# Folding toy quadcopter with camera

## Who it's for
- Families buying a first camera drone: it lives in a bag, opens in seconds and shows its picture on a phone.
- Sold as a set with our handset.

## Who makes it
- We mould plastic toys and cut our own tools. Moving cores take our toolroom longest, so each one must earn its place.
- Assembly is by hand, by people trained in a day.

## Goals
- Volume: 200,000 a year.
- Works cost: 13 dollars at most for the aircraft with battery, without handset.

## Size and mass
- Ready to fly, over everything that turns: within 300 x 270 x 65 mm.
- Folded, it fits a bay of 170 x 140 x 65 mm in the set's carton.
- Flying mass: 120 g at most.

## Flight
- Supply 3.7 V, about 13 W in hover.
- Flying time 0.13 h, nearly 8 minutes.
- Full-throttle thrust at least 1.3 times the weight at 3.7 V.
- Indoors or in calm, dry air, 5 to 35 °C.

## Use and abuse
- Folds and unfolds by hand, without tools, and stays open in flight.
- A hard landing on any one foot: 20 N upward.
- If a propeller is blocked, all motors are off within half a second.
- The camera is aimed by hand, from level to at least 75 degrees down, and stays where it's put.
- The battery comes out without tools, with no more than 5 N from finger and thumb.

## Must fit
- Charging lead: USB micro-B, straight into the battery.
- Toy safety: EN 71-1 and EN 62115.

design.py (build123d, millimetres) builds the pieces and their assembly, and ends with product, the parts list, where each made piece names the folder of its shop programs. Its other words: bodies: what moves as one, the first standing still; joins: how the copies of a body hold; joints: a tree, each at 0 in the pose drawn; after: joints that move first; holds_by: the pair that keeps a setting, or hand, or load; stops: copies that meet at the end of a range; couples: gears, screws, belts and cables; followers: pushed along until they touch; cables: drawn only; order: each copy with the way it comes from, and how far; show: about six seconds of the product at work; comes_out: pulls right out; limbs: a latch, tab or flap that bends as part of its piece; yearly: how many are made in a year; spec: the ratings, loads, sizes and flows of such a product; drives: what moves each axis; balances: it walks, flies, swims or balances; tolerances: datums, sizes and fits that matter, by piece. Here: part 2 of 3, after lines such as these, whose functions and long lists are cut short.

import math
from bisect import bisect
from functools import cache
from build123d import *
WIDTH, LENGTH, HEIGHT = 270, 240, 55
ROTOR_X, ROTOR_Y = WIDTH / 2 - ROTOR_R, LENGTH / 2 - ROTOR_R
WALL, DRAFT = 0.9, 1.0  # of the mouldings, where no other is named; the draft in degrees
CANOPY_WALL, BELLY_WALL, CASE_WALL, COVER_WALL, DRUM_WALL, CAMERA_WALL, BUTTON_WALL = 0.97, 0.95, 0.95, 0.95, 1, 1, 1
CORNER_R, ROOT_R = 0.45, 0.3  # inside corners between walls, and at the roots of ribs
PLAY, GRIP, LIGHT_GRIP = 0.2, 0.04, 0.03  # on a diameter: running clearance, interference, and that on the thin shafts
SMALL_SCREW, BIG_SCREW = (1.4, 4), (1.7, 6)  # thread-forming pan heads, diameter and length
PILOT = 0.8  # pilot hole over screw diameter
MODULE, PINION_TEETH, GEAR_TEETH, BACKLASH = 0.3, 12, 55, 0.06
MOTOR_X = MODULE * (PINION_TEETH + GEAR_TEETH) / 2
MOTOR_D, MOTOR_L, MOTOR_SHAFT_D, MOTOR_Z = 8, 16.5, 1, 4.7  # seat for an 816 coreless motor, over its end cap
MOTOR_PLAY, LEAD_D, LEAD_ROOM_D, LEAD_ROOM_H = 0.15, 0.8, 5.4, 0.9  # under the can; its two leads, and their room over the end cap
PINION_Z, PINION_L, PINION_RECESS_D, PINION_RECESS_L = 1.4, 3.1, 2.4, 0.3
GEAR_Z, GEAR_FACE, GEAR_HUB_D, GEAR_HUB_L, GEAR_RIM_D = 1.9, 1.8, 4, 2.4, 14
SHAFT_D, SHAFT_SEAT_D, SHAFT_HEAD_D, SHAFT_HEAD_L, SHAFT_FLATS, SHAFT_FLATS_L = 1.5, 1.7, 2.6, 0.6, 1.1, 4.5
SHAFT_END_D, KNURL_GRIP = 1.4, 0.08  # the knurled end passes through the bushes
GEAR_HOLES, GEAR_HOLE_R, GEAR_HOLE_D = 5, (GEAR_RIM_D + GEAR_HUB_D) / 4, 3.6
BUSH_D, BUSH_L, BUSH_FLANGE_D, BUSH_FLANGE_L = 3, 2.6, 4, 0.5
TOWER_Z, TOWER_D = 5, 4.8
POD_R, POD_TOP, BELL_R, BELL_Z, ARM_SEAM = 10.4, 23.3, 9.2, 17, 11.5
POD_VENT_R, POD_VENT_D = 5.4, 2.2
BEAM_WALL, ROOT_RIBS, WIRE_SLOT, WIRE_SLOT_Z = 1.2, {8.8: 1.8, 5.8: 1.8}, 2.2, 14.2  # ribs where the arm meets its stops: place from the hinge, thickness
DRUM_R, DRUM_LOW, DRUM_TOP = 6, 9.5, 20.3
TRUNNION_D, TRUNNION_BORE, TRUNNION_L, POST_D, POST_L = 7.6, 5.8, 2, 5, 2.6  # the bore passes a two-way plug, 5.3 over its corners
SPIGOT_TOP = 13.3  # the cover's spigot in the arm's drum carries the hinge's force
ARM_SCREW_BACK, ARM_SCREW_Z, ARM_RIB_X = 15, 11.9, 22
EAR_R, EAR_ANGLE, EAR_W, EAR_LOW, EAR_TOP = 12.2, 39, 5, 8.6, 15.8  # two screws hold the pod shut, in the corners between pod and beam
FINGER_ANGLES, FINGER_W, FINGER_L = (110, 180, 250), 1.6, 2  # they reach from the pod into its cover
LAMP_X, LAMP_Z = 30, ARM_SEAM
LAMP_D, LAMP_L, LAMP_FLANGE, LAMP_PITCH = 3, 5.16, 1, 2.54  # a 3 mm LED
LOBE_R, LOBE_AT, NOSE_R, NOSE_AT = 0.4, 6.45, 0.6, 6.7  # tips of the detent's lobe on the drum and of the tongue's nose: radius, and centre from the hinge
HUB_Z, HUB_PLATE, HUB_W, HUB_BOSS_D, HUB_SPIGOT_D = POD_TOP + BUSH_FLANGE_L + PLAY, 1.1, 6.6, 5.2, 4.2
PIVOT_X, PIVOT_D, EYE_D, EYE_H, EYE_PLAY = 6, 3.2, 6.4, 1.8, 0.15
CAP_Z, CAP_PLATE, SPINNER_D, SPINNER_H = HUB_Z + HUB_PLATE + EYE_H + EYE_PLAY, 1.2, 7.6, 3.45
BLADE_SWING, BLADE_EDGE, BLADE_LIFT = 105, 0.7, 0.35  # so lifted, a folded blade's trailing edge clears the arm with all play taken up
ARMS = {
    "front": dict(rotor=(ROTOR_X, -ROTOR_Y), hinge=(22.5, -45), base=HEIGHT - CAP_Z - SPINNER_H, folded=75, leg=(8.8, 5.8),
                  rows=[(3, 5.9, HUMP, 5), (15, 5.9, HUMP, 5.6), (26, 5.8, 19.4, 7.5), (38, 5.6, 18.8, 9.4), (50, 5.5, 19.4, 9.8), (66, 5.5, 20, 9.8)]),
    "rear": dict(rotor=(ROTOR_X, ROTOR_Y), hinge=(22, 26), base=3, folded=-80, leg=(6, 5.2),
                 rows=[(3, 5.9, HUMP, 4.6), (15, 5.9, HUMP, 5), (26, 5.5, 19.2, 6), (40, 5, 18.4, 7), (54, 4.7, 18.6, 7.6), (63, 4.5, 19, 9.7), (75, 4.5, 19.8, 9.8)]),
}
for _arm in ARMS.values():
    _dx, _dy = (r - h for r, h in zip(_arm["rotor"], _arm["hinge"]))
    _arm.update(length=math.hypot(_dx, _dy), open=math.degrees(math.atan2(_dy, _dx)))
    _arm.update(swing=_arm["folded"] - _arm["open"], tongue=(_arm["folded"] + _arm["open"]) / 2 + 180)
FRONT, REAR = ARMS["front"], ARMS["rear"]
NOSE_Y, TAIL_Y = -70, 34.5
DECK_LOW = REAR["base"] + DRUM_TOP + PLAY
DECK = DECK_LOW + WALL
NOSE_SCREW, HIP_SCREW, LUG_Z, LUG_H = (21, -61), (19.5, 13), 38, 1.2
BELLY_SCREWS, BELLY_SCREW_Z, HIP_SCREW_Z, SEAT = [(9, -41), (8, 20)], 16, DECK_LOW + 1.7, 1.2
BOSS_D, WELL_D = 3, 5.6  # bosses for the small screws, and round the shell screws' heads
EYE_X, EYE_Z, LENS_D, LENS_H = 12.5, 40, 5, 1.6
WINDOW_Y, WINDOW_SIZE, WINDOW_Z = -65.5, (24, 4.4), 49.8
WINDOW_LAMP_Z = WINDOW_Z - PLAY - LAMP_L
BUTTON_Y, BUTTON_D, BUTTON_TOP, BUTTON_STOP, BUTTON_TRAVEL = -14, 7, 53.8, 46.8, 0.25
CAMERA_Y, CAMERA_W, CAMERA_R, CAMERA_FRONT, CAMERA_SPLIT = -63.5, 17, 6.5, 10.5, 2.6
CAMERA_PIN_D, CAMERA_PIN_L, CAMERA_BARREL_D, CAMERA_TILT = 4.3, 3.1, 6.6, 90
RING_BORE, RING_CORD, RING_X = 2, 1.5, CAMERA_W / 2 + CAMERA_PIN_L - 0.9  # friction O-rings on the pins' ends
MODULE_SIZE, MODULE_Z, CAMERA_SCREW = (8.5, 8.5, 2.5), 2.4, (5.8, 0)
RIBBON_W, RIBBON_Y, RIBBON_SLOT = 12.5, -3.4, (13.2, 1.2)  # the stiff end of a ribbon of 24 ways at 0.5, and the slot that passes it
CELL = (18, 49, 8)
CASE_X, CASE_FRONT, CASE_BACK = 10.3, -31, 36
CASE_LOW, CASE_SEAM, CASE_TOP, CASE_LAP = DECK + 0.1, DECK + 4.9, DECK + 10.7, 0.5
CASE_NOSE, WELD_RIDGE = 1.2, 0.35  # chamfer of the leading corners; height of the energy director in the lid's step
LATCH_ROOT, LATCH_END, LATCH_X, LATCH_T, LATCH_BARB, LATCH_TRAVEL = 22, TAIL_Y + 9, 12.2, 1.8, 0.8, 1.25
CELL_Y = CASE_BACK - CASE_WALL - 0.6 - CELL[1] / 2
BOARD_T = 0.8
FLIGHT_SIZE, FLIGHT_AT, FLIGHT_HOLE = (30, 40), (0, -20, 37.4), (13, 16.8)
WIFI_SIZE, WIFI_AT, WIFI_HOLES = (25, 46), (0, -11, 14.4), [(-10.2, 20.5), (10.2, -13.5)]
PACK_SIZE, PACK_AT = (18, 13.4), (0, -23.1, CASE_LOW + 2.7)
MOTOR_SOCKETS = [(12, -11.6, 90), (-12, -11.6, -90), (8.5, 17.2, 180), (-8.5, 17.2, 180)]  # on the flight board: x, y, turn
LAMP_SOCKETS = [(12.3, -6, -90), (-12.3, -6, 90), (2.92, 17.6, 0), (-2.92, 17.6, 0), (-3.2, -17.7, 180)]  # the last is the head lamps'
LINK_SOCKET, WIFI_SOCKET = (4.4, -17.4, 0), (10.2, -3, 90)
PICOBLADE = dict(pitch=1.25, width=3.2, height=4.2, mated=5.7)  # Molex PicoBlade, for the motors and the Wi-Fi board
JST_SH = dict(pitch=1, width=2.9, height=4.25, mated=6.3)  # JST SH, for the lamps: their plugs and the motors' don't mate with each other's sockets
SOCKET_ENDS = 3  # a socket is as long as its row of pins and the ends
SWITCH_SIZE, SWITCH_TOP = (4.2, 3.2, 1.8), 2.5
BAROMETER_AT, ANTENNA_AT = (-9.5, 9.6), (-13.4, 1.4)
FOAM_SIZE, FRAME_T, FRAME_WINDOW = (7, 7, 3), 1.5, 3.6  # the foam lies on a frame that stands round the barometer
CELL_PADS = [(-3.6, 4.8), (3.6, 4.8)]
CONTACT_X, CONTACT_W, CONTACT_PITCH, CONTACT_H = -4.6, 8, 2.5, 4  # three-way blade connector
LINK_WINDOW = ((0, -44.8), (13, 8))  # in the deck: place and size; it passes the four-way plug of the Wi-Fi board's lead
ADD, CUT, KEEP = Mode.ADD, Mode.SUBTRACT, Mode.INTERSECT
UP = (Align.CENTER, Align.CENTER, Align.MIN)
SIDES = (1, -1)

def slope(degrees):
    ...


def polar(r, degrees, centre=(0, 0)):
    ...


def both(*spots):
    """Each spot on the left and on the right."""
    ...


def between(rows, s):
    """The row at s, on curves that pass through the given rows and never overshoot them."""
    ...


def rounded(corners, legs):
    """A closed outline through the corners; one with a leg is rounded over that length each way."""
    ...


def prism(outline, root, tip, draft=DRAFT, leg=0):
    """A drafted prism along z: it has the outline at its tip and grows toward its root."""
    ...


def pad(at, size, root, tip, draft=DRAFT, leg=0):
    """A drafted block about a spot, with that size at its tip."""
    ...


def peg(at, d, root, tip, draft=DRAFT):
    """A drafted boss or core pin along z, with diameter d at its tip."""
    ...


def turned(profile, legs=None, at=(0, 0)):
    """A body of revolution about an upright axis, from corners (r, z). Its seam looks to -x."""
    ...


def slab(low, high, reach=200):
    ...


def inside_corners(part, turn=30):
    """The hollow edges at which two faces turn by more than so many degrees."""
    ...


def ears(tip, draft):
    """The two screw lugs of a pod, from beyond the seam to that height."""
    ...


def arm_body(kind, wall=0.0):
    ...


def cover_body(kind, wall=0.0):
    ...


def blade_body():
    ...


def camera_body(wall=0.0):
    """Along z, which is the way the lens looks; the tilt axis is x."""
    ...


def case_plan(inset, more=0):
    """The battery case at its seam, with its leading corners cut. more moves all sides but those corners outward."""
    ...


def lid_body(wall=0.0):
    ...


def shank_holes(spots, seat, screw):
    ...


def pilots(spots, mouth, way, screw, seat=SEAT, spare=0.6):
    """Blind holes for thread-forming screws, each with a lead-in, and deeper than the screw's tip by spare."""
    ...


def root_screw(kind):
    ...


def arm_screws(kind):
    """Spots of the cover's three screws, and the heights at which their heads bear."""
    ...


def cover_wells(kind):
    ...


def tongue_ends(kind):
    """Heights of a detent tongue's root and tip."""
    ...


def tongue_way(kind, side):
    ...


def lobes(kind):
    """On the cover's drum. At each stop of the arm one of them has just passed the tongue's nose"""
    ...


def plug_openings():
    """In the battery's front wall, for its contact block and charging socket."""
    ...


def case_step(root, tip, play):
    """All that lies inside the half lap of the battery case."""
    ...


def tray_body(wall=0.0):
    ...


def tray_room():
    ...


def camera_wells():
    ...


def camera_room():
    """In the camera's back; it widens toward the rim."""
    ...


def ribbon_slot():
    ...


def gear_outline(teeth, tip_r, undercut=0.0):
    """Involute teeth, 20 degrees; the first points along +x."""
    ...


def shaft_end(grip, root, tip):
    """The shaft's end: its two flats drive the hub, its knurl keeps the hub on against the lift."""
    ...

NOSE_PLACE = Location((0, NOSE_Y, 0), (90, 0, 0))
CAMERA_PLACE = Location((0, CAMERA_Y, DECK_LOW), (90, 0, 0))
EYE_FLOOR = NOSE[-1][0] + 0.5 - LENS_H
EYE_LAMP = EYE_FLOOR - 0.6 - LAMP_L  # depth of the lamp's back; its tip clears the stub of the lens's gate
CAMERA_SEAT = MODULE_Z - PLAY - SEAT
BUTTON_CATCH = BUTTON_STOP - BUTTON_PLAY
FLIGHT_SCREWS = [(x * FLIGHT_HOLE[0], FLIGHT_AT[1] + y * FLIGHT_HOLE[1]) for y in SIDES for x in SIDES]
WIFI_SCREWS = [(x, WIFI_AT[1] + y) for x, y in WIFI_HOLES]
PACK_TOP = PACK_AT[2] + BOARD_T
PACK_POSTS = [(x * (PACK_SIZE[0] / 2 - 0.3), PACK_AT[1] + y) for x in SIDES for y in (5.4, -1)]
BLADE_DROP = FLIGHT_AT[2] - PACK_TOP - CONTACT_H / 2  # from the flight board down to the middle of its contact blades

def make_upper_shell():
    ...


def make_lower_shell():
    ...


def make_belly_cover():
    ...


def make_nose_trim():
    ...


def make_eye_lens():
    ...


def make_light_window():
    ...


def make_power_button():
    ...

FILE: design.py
# The arms

def make_arm(kind):
    arm, roof, hinge = ARMS[kind], POD_TOP - WALL / 2, (ARMS[kind]["length"], 0)
    motor_r, motor_top, seat = (MOTOR_D - 2 * GRIP) / 2, MOTOR_Z + MOTOR_L, (BUSH_D - GRIP) / 2
    slot = [(0, y * (WIRE_SLOT / 2 + more), z) for y, more, z in ((1, 0.1, ARM_SEAM - 1), (1, 0, WIRE_SLOT_Z), (-1, 0, WIRE_SLOT_Z), (-1, 0.1, ARM_SEAM - 1))]
    arch = Solid.extrude(Face(rounded(slot, [0, WIRE_SLOT / 2 - 0.1, WIRE_SLOT / 2 - 0.1, 0])), (arm["length"], 0, 0))
    inside = [  # motor seat, screw boss and ribs
        peg((MOTOR_X, 0), MOTOR_D + 2.2, POD_TOP, ARM_SEAM, 0.6),
        peg(root_screw(kind), BOSS_D, POD_TOP, ARM_SCREW_Z + SEAT, 0.6),
        pad((root_screw(kind)[0] + 1, 0), (10, 1), POD_TOP, WIRE_SLOT_Z + 1.2, 0.6),
        *(pad((hinge[0] - back, 0), (thick, 14), POD_TOP, ARM_SEAM + 0.1, 0.6) - arch for back, thick in ROOT_RIBS.items()),
        pad((0, 0), (1, 2 * POD_R), POD_TOP, BELL_Z + 1, 0.6)]
    with BuildPart() as part:
        add(arm_body(kind))
        add(ears(EAR_TOP, 7))
        add(slab(ARM_SEAM, HEIGHT), mode=KEEP)
        add(arm_body(kind, WALL), mode=CUT)
        add([feature & arm_body(kind, WALL / 2) for feature in inside])
        inner, outer = POD_R - 2 * WALL - 0.3, POD_R - WALL - 0.1
        finger = [(inner - 0.2, BELL_Z + 0.5), (inner, ARM_SEAM - FINGER_L), (outer - 0.3, ARM_SEAM - FINGER_L), (outer, ARM_SEAM - FINGER_L + 0.6), (outer + 0.03, ARM_SEAM),
                  (outer + 0.5, ARM_SEAM), (outer + 0.3, BELL_Z - 1.2), (inner + 0.3, BELL_Z + 0.5)]
        finger = Solid.extrude(Face(Wire.make_polygon([(x, -FINGER_W, z) for x, z in finger])), (0, 2 * FINGER_W, 0)) & pad((POD_R, 0), (POD_R, FINGER_W), POD_TOP, ARM_SEAM - FINGER_L, 0.6)
        add([finger.rotate(Axis.Z, turn) for turn in FINGER_ANGLES])
        add(peg((0, 0), TOWER_D, roof, TOWER_Z, 0.6))
        r, top = TRUNNION_D / 2, DRUM_TOP + TRUNNION_L
        add(turned([(0, DRUM_TOP - 0.5), (r, DRUM_TOP - 0.5), (r, top - 0.3), (r - 0.3, top), (0, top)], at=hinge))
        add(peg(hinge, TRUNNION_BORE, top + 1, DRUM_TOP - 2, 0), mode=CUT)
        add(turned([(0, TOWER_Z - 1), (seat, TOWER_Z - 1), (seat, TOWER_Z + BUSH_L), (seat - 0.15, TOWER_Z + BUSH_L), (seat - 0.35, POD_TOP - BUSH_L),
                    (seat, POD_TOP - BUSH_L), (seat, POD_TOP + 1), (0, POD_TOP + 1)]), mode=CUT)
        add(turned([(0, ARM_SEAM - 1), (motor_r + 0.3, ARM_SEAM - 1), (motor_r + 0.3, ARM_SEAM), (motor_r + 0.18, ARM_SEAM + 0.3), (motor_r + 0.1, motor_top - 3),
                    (motor_r, motor_top - 2.8), (motor_r, motor_top), (0, motor_top)], at=(MOTOR_X, 0)), mode=CUT)
        add([turned([(0, ARM_SEAM + 0.2), (0.2, ARM_SEAM + 0.2), (0.45, ARM_SEAM + 0.9), (0.51, motor_top - 3.1), (0, motor_top - 3.1)], at=polar(motor_r + 0.47, turn, (MOTOR_X, 0)))
             for turn in (60, 180, 300)])  # crush ribs keep the motor upright
        add(peg((MOTOR_X, 0), LEAD_ROOM_D, motor_top - 1, motor_top + LEAD_ROOM_H), mode=CUT)  # the can stops on its rim, and the leads leave its end cap here
        add(pad((MOTOR_X + 3.2, 0), (4.8, 2.6), ARM_SEAM - 1, motor_top + LEAD_ROOM_H), mode=CUT)  # their way down into the beam; so slit, the seat springs
        add([pilot for at, head in arm_screws(kind) for pilot in pilots([at], head + SEAT, 1, SMALL_SCREW)], mode=CUT)
        with BuildSketch(Plane.XY.offset(POD_TOP)):
            with PolarLocations(POD_VENT_R, 5, start_angle=60, angular_range=300):
                Circle(POD_VENT_D / 2)
        extrude(amount=-1.5 * WALL, mode=CUT)
    return part.part


def make_arm_cover(kind):
    arm, hinge = ARMS[kind], (ARMS[kind]["length"], 0)
    rib_spots = [(ARM_RIB_X, 0), root_screw(kind)]
    ledge = pad((MOTOR_D / 2 + 0.7, 0), (3.6, WALL), 0, MOTOR_Z - MOTOR_PLAY)
    inside = [  # bosses for screw and lamp, cross ribs, and three ledges that keep the motor up
        peg(root_screw(kind), 5.2, 0, ARM_SCREW_Z + SEAT),
        *(pad(at, (1.05, 14), 0, ARM_SEAM, 0.6) for at in rib_spots),
        peg((LAMP_X, 0), 5.2, 0, ARM_SEAM),
        *(ledge.moved(Location((MOTOR_X, 0, 0), (0, 0, turn))) for turn in (-70, 0, 70))]
    with BuildPart() as cover:
        add(cover_body(kind))
        add(ears(EAR_LOW, DRAFT))
        add(slab(-HEIGHT, ARM_SEAM), mode=KEEP)
        add(lobes(kind))
        add(cover_body(kind, WALL), mode=CUT)
        add([feature & cover_body(kind, WALL / 2) for feature in inside])
        add([pad(at, (COVER_WALL, 2 * between(arm["rows"], at[0])[1] - 2 * BEAM_WALL - 0.4), ARM_SEAM - 0.3, ARM_SCREW_Z + SEAT - 0.2) for at in rib_spots])  # locate in the arm
        r, eye_top = DRUM_R - DRUM_WALL - 0.06, DRUM_LOW + POST_L - PLAY
        spigot = turned([(0, DRUM_LOW + 0.5), (r + 0.5, DRUM_LOW + 0.5), (r + 0.5, ARM_SEAM), (r, ARM_SEAM), (r - 0.03, SPIGOT_TOP - 0.3), (r - 0.3, SPIGOT_TOP),
                         (r - 1, SPIGOT_TOP), (r - 1.1, eye_top), (0, eye_top)], at=hinge)
        add(spigot - pad((hinge[0] - r, 0), (4, WIRE_SLOT + 1), SPIGOT_TOP + 1, eye_top))  # notched for the wires
        r = (POST_D + PLAY) / 2
        add(turned([(0, DRUM_LOW - 0.1), (r + 0.4, DRUM_LOW - 0.1), (r, DRUM_LOW + 0.3), (r, ARM_SEAM + 2), (0, ARM_SEAM + 2)], at=hinge), mode=CUT)
        add([peg((1.5, side * POD_VENT_R), POD_VENT_D + 0.6, -1, WALL + 1, 0) for side in SIDES], mode=CUT)  # the motor's cooling air leaves here
        add(cover_wells(kind), mode=CUT)
        add([hole for at, head in arm_screws(kind) for hole in shank_holes([at], head, SMALL_SCREW)], mode=CUT)
        add(peg((LAMP_X, 0), LAMP_D + 0.1, LAMP_Z - 2, ARM_SEAM + 1, 0), mode=CUT)
    return cover.part


def make_front_arm():
    return make_arm("front")


def make_rear_arm():
    return make_arm("rear")


def make_front_arm_cover():
    return make_arm_cover("front")


def make_rear_arm_cover():
    return make_arm_cover("rear")


# Gears and propellers

def make_pinion():
    with BuildPart() as pinion:
        with BuildSketch():
            add(gear_outline(PINION_TEETH, MODULE * (PINION_TEETH + 2) / 2, undercut=1.5))
            Circle((MOTOR_SHAFT_D - LIGHT_GRIP) / 2, mode=CUT)
        extrude(amount=PINION_L)
        add(peg((0, 0), PINION_RECESS_D, -0.1, PINION_RECESS_L), mode=CUT)  # the gate's stub stays in here, away from the motor
    return pinion.part


def make_spur_gear():
    with BuildPart() as gear:
        with BuildSketch():
            add(gear_outline(GEAR_TEETH, MODULE * (GEAR_TEETH + 2) / 2))
            Circle(GEAR_RIM_D / 2, mode=CUT)
        extrude(amount=GEAR_FACE)
        with BuildSketch(Plane.XY.offset(GEAR_FACE / 2)):
            Circle(GEAR_RIM_D / 2)
            with PolarLocations(GEAR_HOLE_R, GEAR_HOLES):
                Circle(GEAR_HOLE_D / 2, mode=CUT)
        extrude(amount=WALL / 2, both=True)
        Cylinder(GEAR_HUB_D / 2, GEAR_HUB_L, align=UP)
        Cylinder((SHAFT_SEAT_D - KNURL_GRIP) / 2, GEAR_HUB_L, align=UP, mode=CUT)
    return gear.part


def make_rotor_shaft():
    """Its z is the pod's. The seats of gear and hub are knurled."""
    low, seat_top = GEAR_Z - SHAFT_HEAD_L, GEAR_Z + GEAR_HUB_L - 0.5
    with BuildPart() as shaft:
        add(turned([(0, low), (SHAFT_HEAD_D / 2, low), (SHAFT_HEAD_D / 2, GEAR_Z), (SHAFT_SEAT_D / 2, GEAR_Z), (SHAFT_SEAT_D / 2, seat_top),
                    (SHAFT_D / 2, seat_top + 0.3), (SHAFT_D / 2, HUB_Z), (0, HUB_Z)], [0, 0.2, 0, 0, 0, 0, 0, 0]))
        top, r = HUB_Z + SHAFT_FLATS_L, SHAFT_END_D / 2
        add(shaft_end(0, HUB_Z, top) & turned([(0, HUB_Z), (r + 0.1, HUB_Z), (r + 0.1, top - 0.6), (r - 0.2, top), (0, top)]))  # pointed, to find the hub
    return shaft.part


def make_hub():
    top = CAP_Z - HUB_Z
    with BuildPart() as hub:
        with BuildSketch():
            SlotCenterToCenter(2 * PIVOT_X, HUB_W)
        extrude(amount=HUB_PLATE)
        r = HUB_BOSS_D / 2
        add(turned([(0, 0.5), (r, 0.5), (r, top), (HUB_SPIGOT_D / 2, top), (HUB_SPIGOT_D / 2 - 0.1, SHAFT_FLATS_L), (0, SHAFT_FLATS_L)]))
        add([peg(at, PIVOT_D, 0.5, top, 0) for at in both((PIVOT_X, 0))])
        add([peg(at, PILOT * SMALL_SCREW[0], top, 0, 0) for at in both((PIVOT_X, 0))], mode=CUT)
        add(shaft_end(LIGHT_GRIP, 0, SHAFT_FLATS_L), mode=CUT)
        add(peg((0, 0), SHAFT_FLATS - 0.1, -0.1, 0.6, 35), mode=CUT)  # lead-in
    return hub.part


def make_hub_cap():
    r, hole = SPINNER_D / 2, (HUB_SPIGOT_D + 0.1) / 2
    with BuildPart() as cap:
        with BuildSketch():
            SlotCenterToCenter(2 * PIVOT_X, HUB_W - 1)
            with Locations(*both((PIVOT_X, 0))):
                Circle(SMALL_SCREW[0] / 2 + 0.1, mode=CUT)
        extrude(amount=CAP_PLATE)
        add(turned([(0, 0), (r, 0), (r - 0.4, SPINNER_H), (0, SPINNER_H)], [0, 0, 1.9, 0]))
        add(turned([(0, -1), (hole + 0.02, -1), (hole - 0.02, SPINNER_H - 1.2), (0, SPINNER_H - 1.2)], [0, 0, 0.6, 0]), mode=CUT)
    return cap.part


def make_blade_a():
    """Turns counterclockwise, seen from above."""
    with BuildPart() as blade:
        Cylinder(EYE_D / 2, EYE_H, align=UP)
        add(blade_body())
        Cylinder((PIVOT_D + PLAY) / 2, EYE_H, align=UP, mode=CUT)
    return blade.part


def make_blade_b():
    """Turns clockwise."""
    with BuildPart() as blade:
        add(make_blade_a())
        mirror(about=Plane.XZ, mode=Mode.REPLACE)
    return blade.part


# Camera and battery

def make_camera_front():
    x, y = CAMERA_SCREW
    with BuildPart() as front:
        add(camera_body())
        add(slab(CAMERA_SPLIT, 2 * CAMERA_FRONT), mode=KEEP)
        add(camera_body(CAMERA_WALL), mode=CUT)
        add(turned([(0, CAMERA_FRONT - 0.5), (5, CAMERA_FRONT - 0.5), (4.6, CAMERA_FRONT + 0.8), (0, CAMERA_FRONT + 0.8)]))  # bezel
        add(peg((0, 0), CAMERA_BARREL_D + 0.2 + 2 * CAMERA_WALL, CAMERA_FRONT - 0.5, MODULE_Z + MODULE_SIZE[2]))  # the module stands on this tube
        add([pad(at, (2.8, 2.8), CAMERA_FRONT - 0.5, CAMERA_SEAT + SEAT, 0.6, 0.8) for at in both(CAMERA_SCREW)])  # bosses for the back's two screws, tied to tube and wall
        add([pad(at, (4, 1.6), CAMERA_FRONT - 0.5, MODULE_Z + MODULE_SIZE[2] + 0.2, 0.6) for at in both((x - 0.1, y))])
        add([pad(at, (1.4, 1.6), CAMERA_FRONT - 1.5, CAMERA_SPLIT + 0.1, 0.6) for at in both((x + 1.5, y))])
        add(peg((0, 0), CAMERA_BARREL_D + 0.1, 0, CAMERA_FRONT + 2, 0.6), mode=CUT)
        add(pilots(both(CAMERA_SCREW), CAMERA_SEAT + SEAT, 1, SMALL_SCREW), mode=CUT)
    return front.part


def make_camera_back():
    inner_y = CAMERA_R - CAMERA_WALL - 0.12
    with BuildPart() as back:
        add(camera_body())
        add(slab(-2 * CAMERA_R, CAMERA_SPLIT), mode=KEEP)
        with BuildSketch(Plane.YZ):
            Circle((CAMERA_PIN_D - PLAY) / 2)
        extrude(amount=RING_X - 0.9, both=True)
        with BuildSketch(Plane.YZ):
            Circle(RING_BORE / 2)
        extrude(amount=CAMERA_W / 2 + CAMERA_PIN_L, both=True)
        add(camera_room(), mode=CUT)
        # Inside: two screw wells, which stiffen the pins' roots, and four ribs that locate the front
        add([pad((x + math.copysign(0.5, x), y), (6, 4.8), -CAMERA_R, CAMERA_SEAT + SEAT, DRAFT, 2.2) & camera_body(CAMERA_WALL / 2) for x, y in both(CAMERA_SCREW)])
        for at in both((3, 1), (3, -1)):
            add(pad((at[0], at[1] * (inner_y - 0.45)), (CAMERA_WALL, 0.9), -CAMERA_R, CAMERA_SPLIT + 1.2, 0.6) & camera_body(CAMERA_WALL / 2))
            add(pad((at[0], at[1] * inner_y), (CAMERA_WALL, 0.9), -CAMERA_R, CAMERA_SPLIT, 0.6) & camera_body(CAMERA_WALL / 2))
        add(camera_wells() + shank_holes(both(CAMERA_SCREW), CAMERA_SEAT, SMALL_SCREW), mode=CUT)
        add(ribbon_slot(), mode=CUT)
    return back.part


def make_battery_tray():
    """Two latches spring out behind the tail wall; pinching their ribbed ends frees the battery, and their lips draw it out"""
    catch, outer = TAIL_Y - WALL - 0.5, LATCH_X + LATCH_T
    ribs = [(outer + out, TAIL_Y + back + y) for back in (3, 5.2) for out, y in ((0.5, 0), (0.9, 0.4), (0.9, 0.9), (0.5, 1.1))]
    grip = [(outer, TAIL_Y + 0.6), (outer + 0.5, TAIL_Y + 1.4), *ribs, (outer + 0.5, LATCH_END - 1.6), (outer + 1.7, LATCH_END - 1), (outer + 1.7, LATCH_END)]
    latch = [(CASE_X - 0.6, LATCH_ROOT - 4), (outer, LATCH_ROOT - 1), (outer, catch - 4), (outer + LATCH_BARB, catch - 0.8), (outer + LATCH_BARB, catch), (outer, catch),
             *grip, (LATCH_X, LATCH_END), (LATCH_X, LATCH_ROOT), (CASE_X - 0.6, LATCH_ROOT)]
    with BuildPart() as tray:
        add(tray_body())
        add(case_step(CASE_SEAM - 0.5, CASE_SEAM + CASE_LAP, 0))
        add([prism([(side * x, y) for x, y in latch], CASE_SEAM, CASE_LOW, 0.6) for side in SIDES])
        add([pad(at, (1.4, 1.4), CASE_SEAM, CASE_LOW, 0.6) for at in both((LATCH_X - LATCH_TRAVEL - 0.7, CASE_BACK - 1.2))])  # the pinched latches land here
        add(tray_room(), mode=CUT)
        add(pad((0, CASE_FRONT - 1), (3 * CASE_X, 2), CASE_LOW - 0.1, CASE_LOW + 0.6, 50), mode=CUT)  # lead-in under the nose
        floor = CASE_LOW + CASE_WALL / 2
        add(pad((0, PACK_AT[1] + PACK_SIZE[1] / 2 + 0.65), (2 * CASE_X - CASE_WALL - 0.2, 0.9), floor, PACK_TOP))
        add([pad(at, (2, 1), floor, PACK_AT[2]) for at in PACK_POSTS])
        add(plug_openings(), mode=CUT)
    return tray.part


def make_battery_lid():
    shoulder, middle = CASE_SEAM + CASE_LAP + 0.1, 0.77 * CASE_WALL
    ridge = (prism(case_plan(middle - 0.04), shoulder + 0.02, shoulder - WELD_RIDGE, 22)
             - prism(case_plan(middle + 0.04 + (WELD_RIDGE + 0.02) * slope(22)), shoulder - 1, shoulder + 0.02, 22))
    with BuildPart() as lid:
        add(lid_body())
        add(slab(CASE_SEAM, HEIGHT), mode=KEEP)
        add(lid_body(CASE_WALL), mode=CUT)
        fillet(inside_corners(lid.part), CORNER_R)
        add(case_step(CASE_SEAM - 1, shoulder, 0.1), mode=CUT)
        add(ridge)  # the energy director, as moulded: it melts into the tray's lap until the outer lands meet
        add([peg((math.copysign(PACK_SIZE[0] / 2 - 2.2, x), y), 1.6, CASE_TOP - CASE_WALL / 2, PACK_TOP + 0.15) for x, y in PACK_POSTS[::2]])  # keep the board down, and stay clear of it in the weld
        add(plug_openings(), mode=CUT)
    return lid.part


# Boards and foam

def make_board(size, holes):
    with BuildPart() as board:
        with BuildSketch():
            RectangleRounded(*size, 1)
            if holes:
                with Locations(*holes):
                    Circle(SMALL_SCREW[0] / 2 + 0.1, mode=CUT)
        extrude(amount=BOARD_T)
    return board.part


def make_flight_board():
    return make_board(FLIGHT_SIZE, [(x, y - FLIGHT_AT[1]) for x, y in FLIGHT_SCREWS])


def make_wifi_board():
    return make_board(WIFI_SIZE, WIFI_HOLES)


def make_battery_board():
    return make_board(PACK_SIZE, [])


def make_foam_frame():
    """Adhesive on both faces; its window keeps the barometer's port free."""
    with BuildPart() as frame:
        with BuildSketch():
            RectangleRounded(*FOAM_SIZE[:2], 1)
            RectangleRounded(FRAME_WINDOW, FRAME_WINDOW, 0.5, mode=CUT)
        extrude(amount=FRAME_T)
    return frame.part


def make_barometer_foam():
    """Open cells and no adhesive: air passes, light and draught don't."""
    with BuildPart() as foam:
        with BuildSketch():
            RectangleRounded(*FOAM_SIZE[:2], 1)
        extrude(amount=FOAM_SIZE[2])
    return foam.part


# Bought parts

def make_screw(d, length):
    head, high = 1.9 * d, 0.83 * d
    with BuildPart() as screw:
        add(turned([(0, -length), (0.15, -length), (d / 2, 0.8 * d - length), (d / 2, 0), (head / 2, 0), (head / 2, 0.55 * high), (0.35 * head, high), (0, high)]))
        with BuildSketch(Plane.XY.offset(high)):
            Rectangle(d, 0.25 * d)
            Rectangle(0.25 * d, d)
        extrude(amount=-0.6 * high, mode=CUT)
    return screw.part


def make_motor():
    with BuildPart() as can:
        r, bore = MOTOR_D / 2, MOTOR_SHAFT_D / 2 + 0.02
        add(turned([(bore, 0), (r - 0.3, 0), (r, 0.3), (r, MOTOR_L - 0.3), (r - 0.3, MOTOR_L), (0, MOTOR_L), (0, MOTOR_L - 2), (bore, MOTOR_L - 2)]))
    return can.part


def make_motor_shaft():
    with BuildPart() as shaft:
        with Locations((0, 0, PINION_Z - MOTOR_Z)):
            Cylinder(MOTOR_SHAFT_D / 2, MOTOR_Z - PINION_Z + MOTOR_L - 2.1, align=UP)
    return shaft.part


def make_bush():
    with BuildPart() as bush:
        bore = SHAFT_D / 2 + 0.02
        add(turned([(bore, BUSH_FLANGE_L), (BUSH_FLANGE_D / 2, BUSH_FLANGE_L), (BUSH_FLANGE_D / 2, 0), (BUSH_D / 2, 0), (BUSH_D / 2, 0.4 - BUSH_L), (BUSH_D / 2 - 0.2, 0.1 - BUSH_L), (bore, 0.1 - BUSH_L)]))
    return bush.part


def make_o_ring():
    with BuildPart() as ring:
        Torus((RING_BORE + RING_CORD) / 2, RING_CORD / 2)
    return ring.part


def make_lamp():
    with BuildPart() as lamp:
        add(turned([(0, 0), (1.9, 0), (1.9, LAMP_FLANGE), (LAMP_D / 2, LAMP_FLANGE), (LAMP_D / 2, LAMP_L), (0, LAMP_L)], [0, 0, 0, 0, 1.4, 0]))
        with Locations((0, LAMP_PITCH / 2, -2), (0, -LAMP_PITCH / 2, -2)):
            Box(0.5, 0.5, 4)
    return lamp.part


def make_socket(ways=4, series=PICOBLADE):
    length, width, height = (ways - 1) * series["pitch"] + SOCKET_ENDS, series["width"], series["height"]
    with BuildPart() as socket:
        Box(length, width, height, align=UP)
        with BuildSketch(Plane.XY.offset(height)):
            Rectangle(length - 1.2, width - 1.2)
            with Locations((0, width / 2 - 0.8)):
                Rectangle(2, 1)  # keyway
        extrude(amount=1.2 - height, mode=CUT)
    return socket.part


def make_plug(ways=4, series=PICOBLADE):
    length, width, top = (ways - 1) * series["pitch"] + SOCKET_ENDS, series["width"], series["mated"]
    with BuildPart() as plug:
        with BuildSketch(Plane.XY.offset(1.2)):
            Rectangle(length - 1.2 + GRIP, width - 1.2 + GRIP)
            with Locations((0, width / 2 - 0.85)):
                Rectangle(1.9, 1)  # key
        extrude(amount=top - 1.2)
        with BuildSketch(Plane.XY.offset(top)):
            Rectangle(length, width)  # the flange that it is pulled by
        extrude(amount=-0.8)
    return plug.part


def make_small_socket():
    return make_socket(2)


def make_small_plug():
    return make_plug(2)


def make_mini_socket():
    return make_socket(2, JST_SH)


def make_mini_plug():
    return make_plug(2, JST_SH)


def make_switch():
    with BuildPart() as switch:
        Box(*SWITCH_SIZE, align=UP)
        add(peg((0, 0), 2.1, SWITCH_SIZE[2], 1 - BUTTON_TRAVEL, 0), mode=CUT)
    return switch.part


def make_switch_plunger():
    with BuildPart() as plunger:
        add(peg((0, 0), 2, 1, SWITCH_TOP, 0))
    return plunger.part


def make_contact_blades():
    """Hangs under the flight board; the blades point to the tail."""
    with BuildPart() as block:
        add(pad((0, -2.7), (CONTACT_W, 5), 0, -BLADE_DROP - CONTACT_H / 2, 0))
        with Locations((0, 2, -BLADE_DROP)):
            with GridLocations(CONTACT_PITCH, 0, 3, 1):
                Box(0.5, 4.6, 2.4)
    return block.part


def make_contact_block():
    with BuildPart() as block:
        add(pad((0, 3.2), (CONTACT_W - 0.4, 6), 0, CONTACT_H, 0))
        with Locations((0, 2.2, CONTACT_H / 2)):
            with GridLocations(CONTACT_PITCH, 0, 3, 1):
                Box(0.5, 5, 2.8, mode=CUT)
    return block.part


def make_cell():
    with BuildPart() as cell:
        Box(*CELL, align=UP)
        fillet(cell.edges().filter_by(Axis.Y), 1.5)
    return cell.part


def make_camera_module():
    with BuildPart() as module:
        Box(*MODULE_SIZE, align=UP)
        top = CAMERA_FRONT + 0.4 - MODULE_Z
        add(turned([(0, 1), (CAMERA_BARREL_D / 2, 1), (CAMERA_BARREL_D / 2, top), (2.2, top), (1.2, top - 0.7), (0, top - 0.5)]))
    return module.part


# Where things stand. Each corner: name, kind of arm, side, sense of rotation, angle of the hub and of its two blades.
CORNERS = [("front left", "front", 1, -1, 15, (-9, 13)), ("front right", "front", -1, 1, 165, (-12, -23)),
           ("rear left", "rear", 1, 1, -11, (0, 0)), ("rear right", "rear", -1, -1, 22, (-8, 12))]
FLIP = Rot(180, 0, 0)


def plan_angle(side, degrees):
    return degrees if side > 0 else 180 - degrees

ARM_PLACES = [Location((side * ROTOR_X, ARMS[kind]["rotor"][1], ARMS[kind]["base"]), (0, 0, plan_angle(side, ARMS[kind]["open"]) + 180)) for _, kind, side, *_ in CORNERS]
ROTOR_PLACES = [Location(arm.position, (0, 0, corner[4])) for arm, corner in zip(ARM_PLACES, CORNERS)]
PIVOT_PLACES = [[rotor * Rot(0, 0, turn) * Pos(PIVOT_X, 0, 0) for turn in (0, 180)] for rotor in ROTOR_PLACES]
BLADE_PLACES = {sense: [pivot * Location((0, 0, HUB_Z + HUB_PLATE + EYE_PLAY / 2), (0, 0, fold)) for corner, pivots in zip(CORNERS, PIVOT_PLACES) if corner[3] == sense
                        for pivot, fold in zip(pivots, corner[5])] for sense in SIDES}
FLIGHT_TOP, WIFI_TOP = Pos(FLIGHT_AT) * Pos(0, 0, BOARD_T), Pos(WIFI_AT) * Pos(0, 0, BOARD_T)
SOCKET_PLACES = [board * Location((x, y, 0), (0, 0, turn)) for board, (x, y, turn) in ((FLIGHT_TOP, LINK_SOCKET), (WIFI_TOP, WIFI_SOCKET))]
SMALL_SOCKET_PLACES, MINI_SOCKET_PLACES = ([FLIGHT_TOP * Location((x, y, 0), (0, 0, turn)) for x, y, turn in spots] for spots in (MOTOR_SOCKETS, LAMP_SOCKETS))
MOTOR_PLACES = {sense: [arm * Pos(MOTOR_X, 0, MOTOR_Z) for arm, corner in zip(ARM_PLACES, CORNERS) if corner[3] == sense] for sense in SIDES}
ARM_LAMP_PLACES = [arm * Pos(LAMP_X, 0, LAMP_Z + LAMP_FLANGE) * FLIP for arm in ARM_PLACES]
HEAD_LAMP_PLACES = [*(NOSE_PLACE * Pos(*at, EYE_LAMP) for at in both((EYE_X, EYE_Z))), Pos(0, WINDOW_Y, WINDOW_LAMP_Z)]
SWITCH_PLACE = Pos(0, BUTTON_Y, FLIGHT_AT[2] + BOARD_T)

if __name__ == "__main__":
    front_arm, rear_arm, front_cover, rear_cover = make_front_arm(), make_rear_arm(), make_front_arm_cover(), make_rear_arm_cover()
    motor, motor_shaft, pinion, gear, shaft, bush = make_motor(), make_motor_shaft(), make_pinion(), make_spur_gear(), make_rotor_shaft(), make_bush()
    hub, cap, blade_a, blade_b, lamp, lens = make_hub(), make_hub_cap(), make_blade_a(), make_blade_b(), make_lamp(), make_eye_lens()
    ring, socket, plug, small_screw, big_screw = make_o_ring(), make_socket(), make_plug(), make_screw(*SMALL_SCREW), make_screw(*BIG_SCREW)
    small_socket, small_plug, mini_socket, mini_plug = make_small_socket(), make_small_plug(), make_mini_socket(), make_mini_plug()
    assembly = Compound(children=[
        Location() * make_lower_shell(),  # Lower shell-1
        Location() * make_upper_shell(),  # Upper shell-1
        Location() * make_belly_cover(),  # Belly cover-1
        NOSE_PLACE * make_nose_trim(),  # Nose trim-1
        *[NOSE_PLACE * Pos(x, y, EYE_FLOOR) * lens for x, y in both((EYE_X, EYE_Z))],  # Eye lens
        Location() * make_light_window(),  # Light window-1
        Pos(0, BUTTON_Y, 0) * make_power_button(),  # Power button-1
        *[arm * front_arm for arm in ARM_PLACES[:2]],  # Front arm
        *[arm * rear_arm for arm in ARM_PLACES[2:]],  # Rear arm
        *[arm * front_cover for arm in ARM_PLACES[:2]],  # Front arm cover
        *[arm * rear_cover for arm in ARM_PLACES[2:]],  # Rear arm cover
        *[place * motor for place in MOTOR_PLACES[-1]],  # Motor
        *[place * motor_shaft for place in MOTOR_PLACES[-1]],  # Motor shaft
        *[place * motor for place in MOTOR_PLACES[1]],  # Counter motor
        *[place * motor_shaft for place in MOTOR_PLACES[1]],  # Counter motor shaft
        *[arm * Location((MOTOR_X, 0, PINION_Z), (0, 0, 180 / PINION_TEETH)) * pinion for arm in ARM_PLACES],  # Pinion
        *[arm * Pos(0, 0, GEAR_Z) * gear for arm in ARM_PLACES],  # Spur gear
        *[arm * end * bush for arm in ARM_PLACES for end in (Pos(0, 0, POD_TOP), Pos(0, 0, TOWER_Z) * FLIP)],  # Bush
        *[rotor * shaft for rotor in ROTOR_PLACES],  # Rotor shaft
        *[rotor * Pos(0, 0, HUB_Z) * hub for rotor in ROTOR_PLACES],  # Hub
        *[rotor * Pos(0, 0, CAP_Z) * cap for rotor in ROTOR_PLACES],  # Hub cap
        *[place * blade_a for place in BLADE_PLACES[1]],  # Blade A
        *[place * blade_b for place in BLADE_PLACES[-1]],  # Blade B
        *[place * lamp for place in ARM_LAMP_PLACES + HEAD_LAMP_PLACES],  # Lamp
        CAMERA_PLACE * make_camera_front(),  # Camera front-1
        CAMERA_PLACE * make_camera_back(),  # Camera back-1
        CAMERA_PLACE * Pos(0, 0, MODULE_Z) * make_camera_module(),  # Camera module-1
        *[CAMERA_PLACE * Location((side * RING_X, 0, 0), (0, 90, 0)) * ring for side in SIDES],  # O-ring
        Pos(FLIGHT_AT) * make_flight_board(),  # Flight board-1
        Pos(WIFI_AT) * make_wifi_board(),  # Wi-Fi board-1
        *[place * socket for place in SOCKET_PLACES],  # Socket
        *[place * plug for place in SOCKET_PLACES],  # Plug
        *[place * small_socket for place in SMALL_SOCKET_PLACES],  # Small socket
        *[place * small_plug for place in SMALL_SOCKET_PLACES],  # Small plug
        *[place * mini_socket for place in MINI_SOCKET_PLACES],  # Mini socket
        *[place * mini_plug for place in MINI_SOCKET_PLACES],  # Mini plug
        SWITCH_PLACE * make_switch(),  # Power switch-1
        SWITCH_PLACE * make_switch_plunger(),  # Switch plunger-1
        FLIGHT_TOP * Pos(*BAROMETER_AT) * make_foam_frame(),  # Foam frame-1
        FLIGHT_TOP * Pos(*BAROMETER_AT, FRAME_T) * make_barometer_foam(),  # Barometer foam-1
        Pos(CONTACT_X, CASE_FRONT, FLIGHT_AT[2]) * make_contact_blades(),  # Contact blades-1
        Location() * make_battery_tray(),  # Battery tray-1
        Location() * make_battery_lid(),  # Battery lid-1
        Pos(0, CELL_Y, CASE_LOW + CASE_WALL) * make_cell(),  # Cell-1
        Pos(PACK_AT) * make_battery_board(),  # Battery board-1
        Pos(CONTACT_X, CASE_FRONT, PACK_TOP) * make_contact_block(),  # Contact block-1
        *[pivot * Pos(0, 0, CAP_Z + CAP_PLATE) * small_screw for pivots in PIVOT_PLACES for pivot in pivots],  # Blade screw
        *[arm * Pos(*at, z) * FLIP * small_screw for arm, corner in zip(ARM_PLACES, CORNERS) for at, z in arm_screws(corner[1])],  # Arm screw
        *[CAMERA_PLACE * Pos(*at, CAMERA_SEAT) * FLIP * small_screw for at in both(CAMERA_SCREW)],  # Camera screw
        *[Pos(*at, board[2] + BOARD_T) * small_screw for board, spots in ((FLIGHT_AT, FLIGHT_SCREWS), (WIFI_AT, WIFI_SCREWS)) for at in spots],  # Board screw
        *[Pos(*at, z) * FLIP * big_screw for spots, z in (([NOSE_SCREW], LUG_Z - SEAT), ([HIP_SCREW], HIP_SCREW_Z), (BELLY_SCREWS, BELLY_SCREW_Z)) for at in both(*spots)],  # Shell screw
    ])


def spot(place, x=0, y=0, z=0):
    return list((place * Pos(x, y, z)).position)


def lead(d, colour, *stretches):
    """A wire from stretches (body, its place, [(point, direction), ...])."""
    return {"d": d, "finish": f"{colour} plastic", "through": [
        [body, spot(place, *point), list((Vector(spot(place, *way)) - place.position).normalized())] for body, place, points in stretches for point, way in points]}


def into_plug(place, pin, series=PICOBLADE):
    """The last stretch of a wire; pin counts from the plug's middle."""
    return "frame", place, [((pin * series["pitch"], 0, series["mated"] + above), BELOW) for above in (0.6, 0)]


def names(piece, *numbers):
    return [f"{piece}-{n}" for n in numbers]


def step(copies, way, travel):
    return {"put": copies, "from": way, "travel": travel}


ABOVE, BELOW, AHEAD, BEHIND, ALONG = (0, 0, 1), (0, 0, -1), (0, -1, 0), (0, 1, 0), (1, 0, 0)
bodies, joins, joints, stops, couples, limbs, followers, drives, cables, groups = {"frame": ["Lower shell-1"]}, [], [], [], [], [], [], [], [], []
stowed, blade_count = {"front": {}, "rear": {}}, {1: 0, -1: 0}

for k, (name, kind, side, sense, turn, folds) in enumerate(CORNERS):
    n, arm, place = k + 1, ARMS[kind], ARM_PLACES[k]
    shell, cover = f"{kind.title()} arm-{k % 2 + 1}", f"{kind.title()} arm cover-{k % 2 + 1}"
    bushes, blade_screw = (names(piece, 2 * n - 1, 2 * n) for piece in ("Bush", "Blade screw"))
    arm_screw = names("Arm screw", 3 * n - 2, 3 * n - 1, 3 * n)
    can, armature = (f"{'Counter motor' if sense > 0 else 'Motor'}{part}-{blade_count[sense] // 2 + 1}" for part in ("", " shaft"))
    blades = names("Blade A" if sense > 0 else "Blade B", blade_count[sense] + 1, blade_count[sense] + 2)
    blade_count[sense] += 2
    bodies[f"{name} arm"] = [shell, cover, can, f"Lamp-{n}", *bushes, *arm_screw]
    bodies[f"{name} rotor"] = [f"Rotor shaft-{n}", f"Spur gear-{n}", f"Hub-{n}", f"Hub cap-{n}", *blade_screw]
    bodies[f"{name} motor"] = [armature, f"Pinion-{n}"]
    joins += [[a, b, "press"] for a, b in ((can, shell), (bushes[0], shell), (bushes[1], shell), (f"Pinion-{n}", armature),
                                           (f"Spur gear-{n}", f"Rotor shaft-{n}"), (f"Hub-{n}", f"Rotor shaft-{n}"))]
    joins.append([f"Lamp-{n}", cover, "glue"])

    # Stowing: the hub stands across the arm; front blades point away from the hinge, rear blades toward it
    skew, bends = (0, (-85, 85)) if kind == "front" else (-12 * side, (92 + 2 * side, 2 * side - 92))
    stowed[kind][f"{name} rotor"] = (plan_angle(side, arm["open"]) + 90 + skew - turn + 180) % 360 - 180
    for j, (blade, fold) in enumerate(zip(blades, folds)):
        bodies[f"{name} blade {j + 1}"] = [blade]
        stowed[kind][f"{name} blade {j + 1}"] = bends[j] - fold
    own = {joint: angle for joint, angle in stowed[kind].items() if joint.startswith(name)}
    joints.append({"name": f"{name} arm", "type": "hinge", "on": "frame", "moves": f"{name} arm", "at": spot(place, arm["length"], 0, ARM_SEAM),
                   "axis": [0, 0, side * math.copysign(1, arm["swing"])], "range": [0, abs(arm["swing"])], "after": own, "lifted": True, "holds_by": [f"{name} detent", cover]})
    stops += [{"joint": f"{name} arm", "at": end, "between": [shell, "Upper shell-1" if kind == "front" else "Belly cover-1"]} for end in (0, abs(arm["swing"]))]
    joints += [{"name": f"{name} rotor", "type": "hinge", "on": f"{name} arm", "moves": f"{name} rotor", "at": spot(place, z=BELL_Z), "axis": ABOVE},
               {"name": f"{name} motor", "type": "hinge", "on": f"{name} arm", "moves": f"{name} motor", "at": spot(place, MOTOR_X, 0, ARM_SEAM), "axis": ABOVE}]
    joints += [{"name": f"{name} blade {j + 1}", "type": "hinge", "on": f"{name} rotor", "moves": f"{name} blade {j + 1}", "at": spot(pivot, z=CAP_Z - 1), "axis": ABOVE,
                "range": [-BLADE_SWING - fold, BLADE_SWING - fold], "holds_by": "load"}  # a blade swings freely, and spinning throws it straight
               for j, (pivot, fold) in enumerate(zip(PIVOT_PLACES[k], folds))]
    couples.append({"follows": f"{name} motor", "drive": f"{name} rotor", "ratio": -GEAR_TEETH / PINION_TEETH, "between": [f"Pinion-{n}", f"Spur gear-{n}"]})
    # Hover takes 2.9 mN m at 7500 rpm and 1.4 A. Full throttle on a 3.7 V cell, with 0.05 ohm in the pack and 0.1 in each motor's branch: 8700 rpm, 1.9 A, 1.35 times the weight
    drives.append({"joint": f"{name} rotor", "by": [can, armature], "rated": 0.0029, "peak": 0.0038, "speed": 8700 * 6})

    root, tip = tongue_ends(kind)
    way, up = tongue_way(kind, side), math.copysign(1, tip - root)
    x, y = polar(NOSE_AT + 0.3, way, (side * arm["hinge"][0], arm["hinge"][1]))
    low, high = sorted((root + 0.2 * up, tip + 0.1 * up))
    limbs.append({"name": f"{name} detent", "of": "Lower shell-1", "box": [[x - 2.4, y - 3.3, low], [x + 2.4, y + 3.3, high]], "at": [x, y, root],
                  "axis": [*polar(up, way + 90), 0], "range": [0, 4.8]})
    followers.append({"joint": f"{name} detent", "between": [f"{name} detent", cover], "toward": -1})

    groups += [
        {"group": f"{name} motor", "steps": [{"put": [can, armature]}, step([f"Pinion-{n}"], BELOW, 8)]},
        {"group": f"{name} spindle", "steps": [{"put": [f"Rotor shaft-{n}"]}, step([f"Spur gear-{n}"], ABOVE, 30)]},
        {"group": f"{name} cover", "steps": [{"put": [cover]}, step([f"Lamp-{n}"], ABOVE, 10)]},
        {"group": f"{name} arm", "steps": [  # the hub goes on while the pod is open: an anvil backs the shaft's head, and the gear clocks its flats
            {"put": [shell]}, step(bushes[:1], ABOVE, 6), step(bushes[1:], BELOW, 6), step([f"@{name} motor"], BELOW, 20), step([f"@{name} spindle"], BELOW, 30),
            step([f"Hub-{n}"], ABOVE, 8), step([f"@{name} cover"], BELOW, 20), step(arm_screw, BELOW, 15), step(blades, ABOVE, 8), step([f"Hub cap-{n}"], ABOVE, 6),
            step(blade_screw, ABOVE, 8)]}]

    # Motor and lamp each come with two leads and a plug, which is pushed up through the trunnion before the cover goes on
    length, (hx, hy), top = arm["length"], arm["hinge"], arm["base"] + DRUM_TOP + TRUNNION_L
    colours, lead_z = ("red", "blue") if sense < 0 else ("white", "black"), MOTOR_Z + MOTOR_L + LEAD_ROOM_H / 2
    for is_motor, s in ((True, 1), (True, -1), (False, 1), (False, -1)):
        z, off, row, socket_place, series = (16.2, -0.55, 0.4, SMALL_SOCKET_PLACES[k], PICOBLADE) if is_motor else (14.6, 0.55, -0.4, MINI_SOCKET_PLACES[k], JST_SH)
        start = ([((MOTOR_X, 0.6 * s, MOTOR_Z + MOTOR_L), (1, 0, 0.6)), ((MOTOR_X + MOTOR_D / 2, 0.6 * s, lead_z), ALONG), ((20, 1.6 * s, 18.8), (1, 0.2 * s, -0.6)),
                  ((LAMP_X - 2, 2.9 * s, z), ALONG)] if is_motor else [((LAMP_X + 0.25, LAMP_PITCH / 2 * s, 16), ALONG)])
        channel = [*start, ((length - ARM_SCREW_BACK, 2.15 * s, z - 0.9), ALONG), *(((length - back, 0.5 * s, WIRE_SLOT_Z - 1.2 + 1.1 * row), ALONG) for back in ROOT_RIBS),
                   ((length + off, 0.55 * s, 19.5), ABOVE)]
        if kind == "front":
            route = [((hx + off, hy + 0.55 * s, top - 0.8), ABOVE), ((hx - 4.4, hy + 0.55 * s, top + 2.2 + row), (-1, 0, 0)), ((13.5 + off, hy + 6 + 0.55 * s, top + 2.2 + row), (-0.3, 1, 0))]
        else:
            route = [((hx + off, hy + 0.55 * s, top), ABOVE), ((hx - 4 + off, hy - 3 + 0.55 * s, top + 7), (-1, -0.9, 1)), ((11 + 0.55 * s, 10, 43 + row), (-0.5, -1, 0.5))]
        inside = [((side * p[0], p[1], p[2]), (side * d[0], d[1], d[2])) for p, d in route]
        cables.append(lead(LEAD_D if is_motor else 0.6, colours[s < 0] if is_motor else ("yellow", "green")[s < 0], (f"{name} arm", place, channel), ("frame", Location(), inside),
                           into_plug(socket_place, -s / 2, series)))

for joint in joints:  # the rear arms fold first: the front legs pass where they stood
    if joint["name"] in ("front left arm", "front right arm"):
        rear = joint["name"].replace("front", "rear")[:-4]
        joint["after"] = {**{name: angle for name, angle in stowed["rear"].items() if name.startswith(rear)}, f"{rear} arm": abs(REAR["swing"]), **joint["after"]}

for pin, colour in enumerate(("red", "black", "yellow", "white")):  # Wi-Fi board to flight board, through the deck's front window
    x, y = (pin - 1.5) * PICOBLADE["pitch"], LINK_WINDOW[0][1]
    cables.append(lead(0.6, colour, ("frame", SOCKET_PLACES[1], [((x, 0, PICOBLADE["mated"]), (0, 0.5, 1))]),
                       ("frame", Location(), [((2 + 0.6 * x, -26, DECK_LOW - 1.3), AHEAD), ((2 + 0.6 * x, y + 5, DECK_LOW - 2), AHEAD), ((2 + 0.6 * x, y, DECK + 2), ABOVE),
                                              ((LINK_SOCKET[0] + x, y + 1, 44), ABOVE)]), into_plug(SOCKET_PLACES[0], pin - 1.5)))
for s, colour in zip(SIDES, ("yellow", "green")):  # the three head lamps hang in parallel on one plug
    window_lamp = HEAD_LAMP_PLACES[2]
    cables.append(lead(0.6, colour, ("frame", window_lamp, [((0, s * LAMP_PITCH / 2, -3.8), (-1, 1, 0))]), ("frame", Location(), [((-4 - 0.6 * s, -46, 44.5), (0, 1, 0.5))]),
                       into_plug(MINI_SOCKET_PLACES[4], s / 2, JST_SH)))
    cables += [lead(0.6, colour, ("frame", window_lamp, [((0, s * LAMP_PITCH / 2, -3.8), (side, 0, 0))]), ("frame", eye_lamp, [((0, s * LAMP_PITCH / 2, -4), ABOVE)]))
               for side, eye_lamp in zip(SIDES, HEAD_LAMP_PLACES)]
cables.append(lead(0.3, "orange", ("camera", CAMERA_PLACE, [((0, RIBBON_Y, MODULE_Z), BELOW), ((0, RIBBON_Y, -5.6), BELOW)]),
                   ("frame", Location(), [((0, -53, 22), BEHIND), ((0, -46, 15.5), BEHIND), ((0, -40, 18.5), BEHIND), ((0, WIFI_AT[1] - WIFI_SIZE[1] / 2 + 1.5, WIFI_AT[2] + BOARD_T + 0.6), BEHIND)])))
cables.append(lead(0.6, "grey", ("frame", FLIGHT_TOP, [((*ANTENNA_AT, 0), ABOVE), ((ANTENNA_AT[0], 5, 5.2), BEHIND), ((ANTENNA_AT[0], 13, 5.2), BEHIND), ((ANTENNA_AT[0] + 2, 28, 2), BEHIND)])))  # quarter-wave antenna: its end is free
cables += [lead(1, colour, ("battery", Location(), [((x, CELL_Y - CELL[1] / 2, PACK_TOP + 3.2), AHEAD), ((x, PACK_AT[1] + y, PACK_TOP), BELOW)])) for (x, y), colour in zip(CELL_PADS, ("red", "black"))]

latches = {"left latch": 5.1, "right latch": 5.1}
small_sockets, small_plugs = (names(f"Small {half}", *range(1, len(MOTOR_SOCKETS) + 1)) + names(f"Mini {half}", *range(1, len(LAMP_SOCKETS) + 1)) for half in ("socket", "plug"))
folded = {kind: {f"{name} arm": abs(ARMS[kind]["swing"]) for name, sort, *_ in CORNERS if sort == kind} for kind in ARMS}
spun = {f"{name} rotor": 1080 * sense for name, _, _, sense, *_ in CORNERS}
DARK, BLACK = "#3a4147 plastic", "#1c1d1f plastic"
SMOKED = "#0b0d12 plastic"  # tinted, not opaque: it looks black until the lamp behind it is lit
MOTOR = "816 coreless brushed motor, 3.7 V, 17000 rpm a volt, 0.42 ohm, 2 A, {} leads of AWG 26"
MOTORS = {"Motor": MOTOR.format("clockwise, red and blue"), "Counter motor": MOTOR.format("counterclockwise, white and black")}  # seen on the shaft's end, with plus on pin 1
SWITCH = "tactile switch 4.2 x 3.2 x 2.5, 1.6 N, 12 V 50 mA"


def made(name, material, finish):
    return {name: {"folder": name.lower().replace("-", "").replace(" ", "_"), "material": material, "finish": finish}}


def banded(band, *rounds):
    """Rounds on a piece's z axis, each by its diameter and height, held within the band."""
    return {"features": [{"at": [0, 0, z], "d": d, "size": list(band)} for d, z in rounds]}


product = {
    "name": "Folding toy quadcopter",
    "yearly": 200000,
    "pieces": {
        **made("Upper shell", "ABS", DARK), **made("Lower shell", "ABS", DARK), **made("Belly cover", "ABS", DARK), **made("Nose trim", "ABS", DARK),
        **made("Eye lens", "PC", SMOKED), **made("Light window", "PC", SMOKED), **made("Power button", "ABS", DARK),
        **made("Front arm", "ABS", BLACK), **made("Rear arm", "ABS", BLACK), **made("Front arm cover", "ABS", BLACK), **made("Rear arm cover", "ABS", BLACK),
        **made("Pinion", "acetal (POM)", "white plastic"), **made("Spur gear", "acetal (POM)", "white plastic"), **made("Rotor shaft", "bolt steel 23MnB4", "steel"),
        **made("Hub", "ABS", BLACK), **made("Hub cap", "ABS", BLACK), **made("Blade A", "PP", BLACK), **made("Blade B", "PP", BLACK),
        **made("Camera front", "ABS", BLACK), **made("Camera back", "ABS", BLACK), **made("Battery tray", "ABS", BLACK), **made("Battery lid", "ABS", BLACK),
        **made("Flight board", "FR4", "green"), **made("Wi-Fi board", "FR4", "green"), **made("Battery board", "FR4", "green"),
        **made("Barometer foam", "foam", "black foam"), **made("Foam frame", "foam", "black foam"),
        **{name: {"bought": motor, "finish": "nickel", "material": "steel", "grams": 3.4} for name, motor in MOTORS.items()},
        **{f"{name} shaft": {"bought": motor, "finish": "steel", "material": "steel", "grams": 0.11} for name, motor in MOTORS.items()},
        "Bush": {"bought": "flanged sintered bronze bush 1.5 x 3 x 3, oiled", "finish": "bronze", "material": "sintered bronze", "grams": 0.12},
        "O-ring": {"bought": "O-ring 2 x 1.5, NBR 70, greased", "finish": "black rubber", "material": "rubber NBR"},
        "Lamp": {"bought": "LED 3", "finish": "clear"},
        "Camera module": {"bought": "camera module 720p, 8.5 x 8.5, with 24-way ribbon, 3.3 V 0.2 W", "finish": "black plastic", "grams": 0.7},
        "Socket": {"bought": "Molex PicoBlade 53047-0410 socket, 4 ways, 1 A", "finish": "ivory plastic", "material": "PA6", "grams": 0.12},
        "Plug": {"bought": "Molex PicoBlade 51021-0400 plug, 4 ways, 1 A", "finish": "white plastic", "material": "PA6", "grams": 0.08},
        "Small socket": {"bought": "Molex PicoBlade 53047-0210 socket, 2 ways, 2.5 A with AWG 26", "finish": "ivory plastic", "material": "PA6", "grams": 0.07},
        "Small plug": {"bought": "Molex PicoBlade 51021-0200 plug, 2 ways, 2.5 A with AWG 26", "finish": "white plastic", "material": "PA6", "grams": 0.04},
        "Mini socket": {"bought": "JST SH BM02B-SRSS-TB socket, 2 ways, 1 A", "finish": "ivory plastic", "material": "PA6", "grams": 0.07},
        "Mini plug": {"bought": "JST SH SHR-02V-S-B plug, 2 ways, 1 A", "finish": "white plastic", "material": "PA6", "grams": 0.04},
        "Power switch": {"bought": SWITCH, "finish": "steel", "grams": 0.05},
        "Switch plunger": {"bought": SWITCH, "finish": "black plastic", "grams": 0.01},
        "Contact blades": {"bought": "battery blade connector, plug, 3 ways, 2.5 pitch, 10 A", "finish": "black plastic", "grams": 0.7},
        "Contact block": {"bought": "battery blade connector, socket, 3 ways, 2.5 pitch, 10 A", "finish": "black plastic", "grams": 0.4},
        "Cell": {"bought": "lithium polymer pouch cell 3.7 V 600 mAh 25C, 49 x 18 x 8", "finish": "aluminium", "grams": 12},
        **{f"{use} screw": {"bought": "TAPPING {}x{}".format(*size)} for use, size in (("Blade", SMALL_SCREW), ("Arm", SMALL_SCREW), ("Camera", SMALL_SCREW), ("Board", SMALL_SCREW), ("Shell", BIG_SCREW))},
    },
    "bodies": {
        **bodies,
        "camera": ["Camera back-1", "Camera front-1", "Camera module-1", *names("Camera screw", 1, 2), *names("O-ring", 1, 2)],
        "battery": ["Battery tray-1", "Battery lid-1", "Cell-1", "Battery board-1", "Contact block-1"],
        "button": ["Power button-1", "Switch plunger-1"],
    },
    "joins": [
        *joins,
        *([lens, "Nose trim-1", "glue"] for lens in names("Eye lens", 1, 2)), ["Light window-1", "Upper shell-1", "glue"],
        *([lamp, "Nose trim-1", "glue"] for lamp in names("Lamp", 5, 6, 7)), ["Camera module-1", "Camera front-1", "glue"],
        ["Socket-1", "Flight board-1", "solder"], ["Socket-2", "Wi-Fi board-1", "solder"], *([socket, "Flight board-1", "solder"] for socket in small_sockets),
        *([plug, socket, "press"] for plug, socket in zip(names("Plug", 1, 2) + small_plugs, names("Socket", 1, 2) + small_sockets)),  # held by their contacts and friction bumps, and pulled off by hand
        ["Power switch-1", "Flight board-1", "solder"], ["Contact blades-1", "Flight board-1", "solder"],
        ["Foam frame-1", "Flight board-1", "glue"], ["Barometer foam-1", "Foam frame-1", "glue"],  # by the frame's adhesive
        ["Power button-1", "Switch plunger-1", "rests"],
        ["Battery lid-1", "Battery tray-1", "weld"], ["Contact block-1", "Battery board-1", "solder"],
        ["Cell-1", "Battery tray-1", "glue"],  # by double-sided tape
    ],
    "joints": [
        *joints,
        {"name": "camera tilt", "type": "hinge", "on": "frame", "moves": "camera", "at": [0, CAMERA_Y, DECK_LOW], "axis": ALONG, "range": [0, CAMERA_TILT], "holds_by": ["O-ring-1", "Belly cover-1"]},
        {"name": "battery", "type": "slide", "on": "frame", "moves": "battery", "at": [0, 0, CASE_SEAM], "axis": BEHIND, "range": [0, CASE_BACK - CASE_FRONT + 5], "comes_out": True,
         "after": latches, "holds_by": ["Battery tray-1", "Lower shell-1"]},
        {"name": "button", "type": "slide", "on": "frame", "moves": "button", "at": [0, BUTTON_Y, BUTTON_STOP], "axis": BELOW, "range": [0, BUTTON_TRAVEL], "holds_by": ["Switch plunger-1", "Power switch-1"]},
    ],
    "stops": [
        *stops,
        {"joint": "battery", "at": 0, "between": ["Battery tray-1", "Lower shell-1"]},
        {"joint": "button", "at": BUTTON_TRAVEL, "between": ["Switch plunger-1", "Power switch-1"]},
    ],
    "couples": couples,
    "limbs": [
        *limbs,
        *({"name": name, "of": "Battery tray-1", "box": [[min(xs), LATCH_ROOT + 0.5, CASE_LOW - 1], [max(xs), LATCH_END + 1, CASE_SEAM + 1]],
           "at": [side * (LATCH_X + LATCH_T / 2), LATCH_ROOT + 0.5, CASE_SEAM], "axis": [0, 0, side], "range": [0, latches[name]]}
          for name, side in zip(latches, SIDES) for xs in [(side * (LATCH_X - 0.5), side * (LATCH_X + 4))]),
        *({"name": name, "of": "Power button-1", "box": [[min(xs), -1.9, BUTTON_CATCH - 2], [max(xs), 1.9, BUTTON_TOP - BUTTON_WALL - 0.2]],
           "at": [side * (BUTTON_D - BUTTON_WALL) / 2, 0, BUTTON_TOP - BUTTON_WALL], "axis": [0, side, 0], "range": [0, 4]}
          for name, side in zip(("left button leg", "right button leg"), SIDES) for xs in [(side * 2, side * BUTTON_D)]),
    ],
    "followers": followers,
    "drives": drives,
    "balances": True,
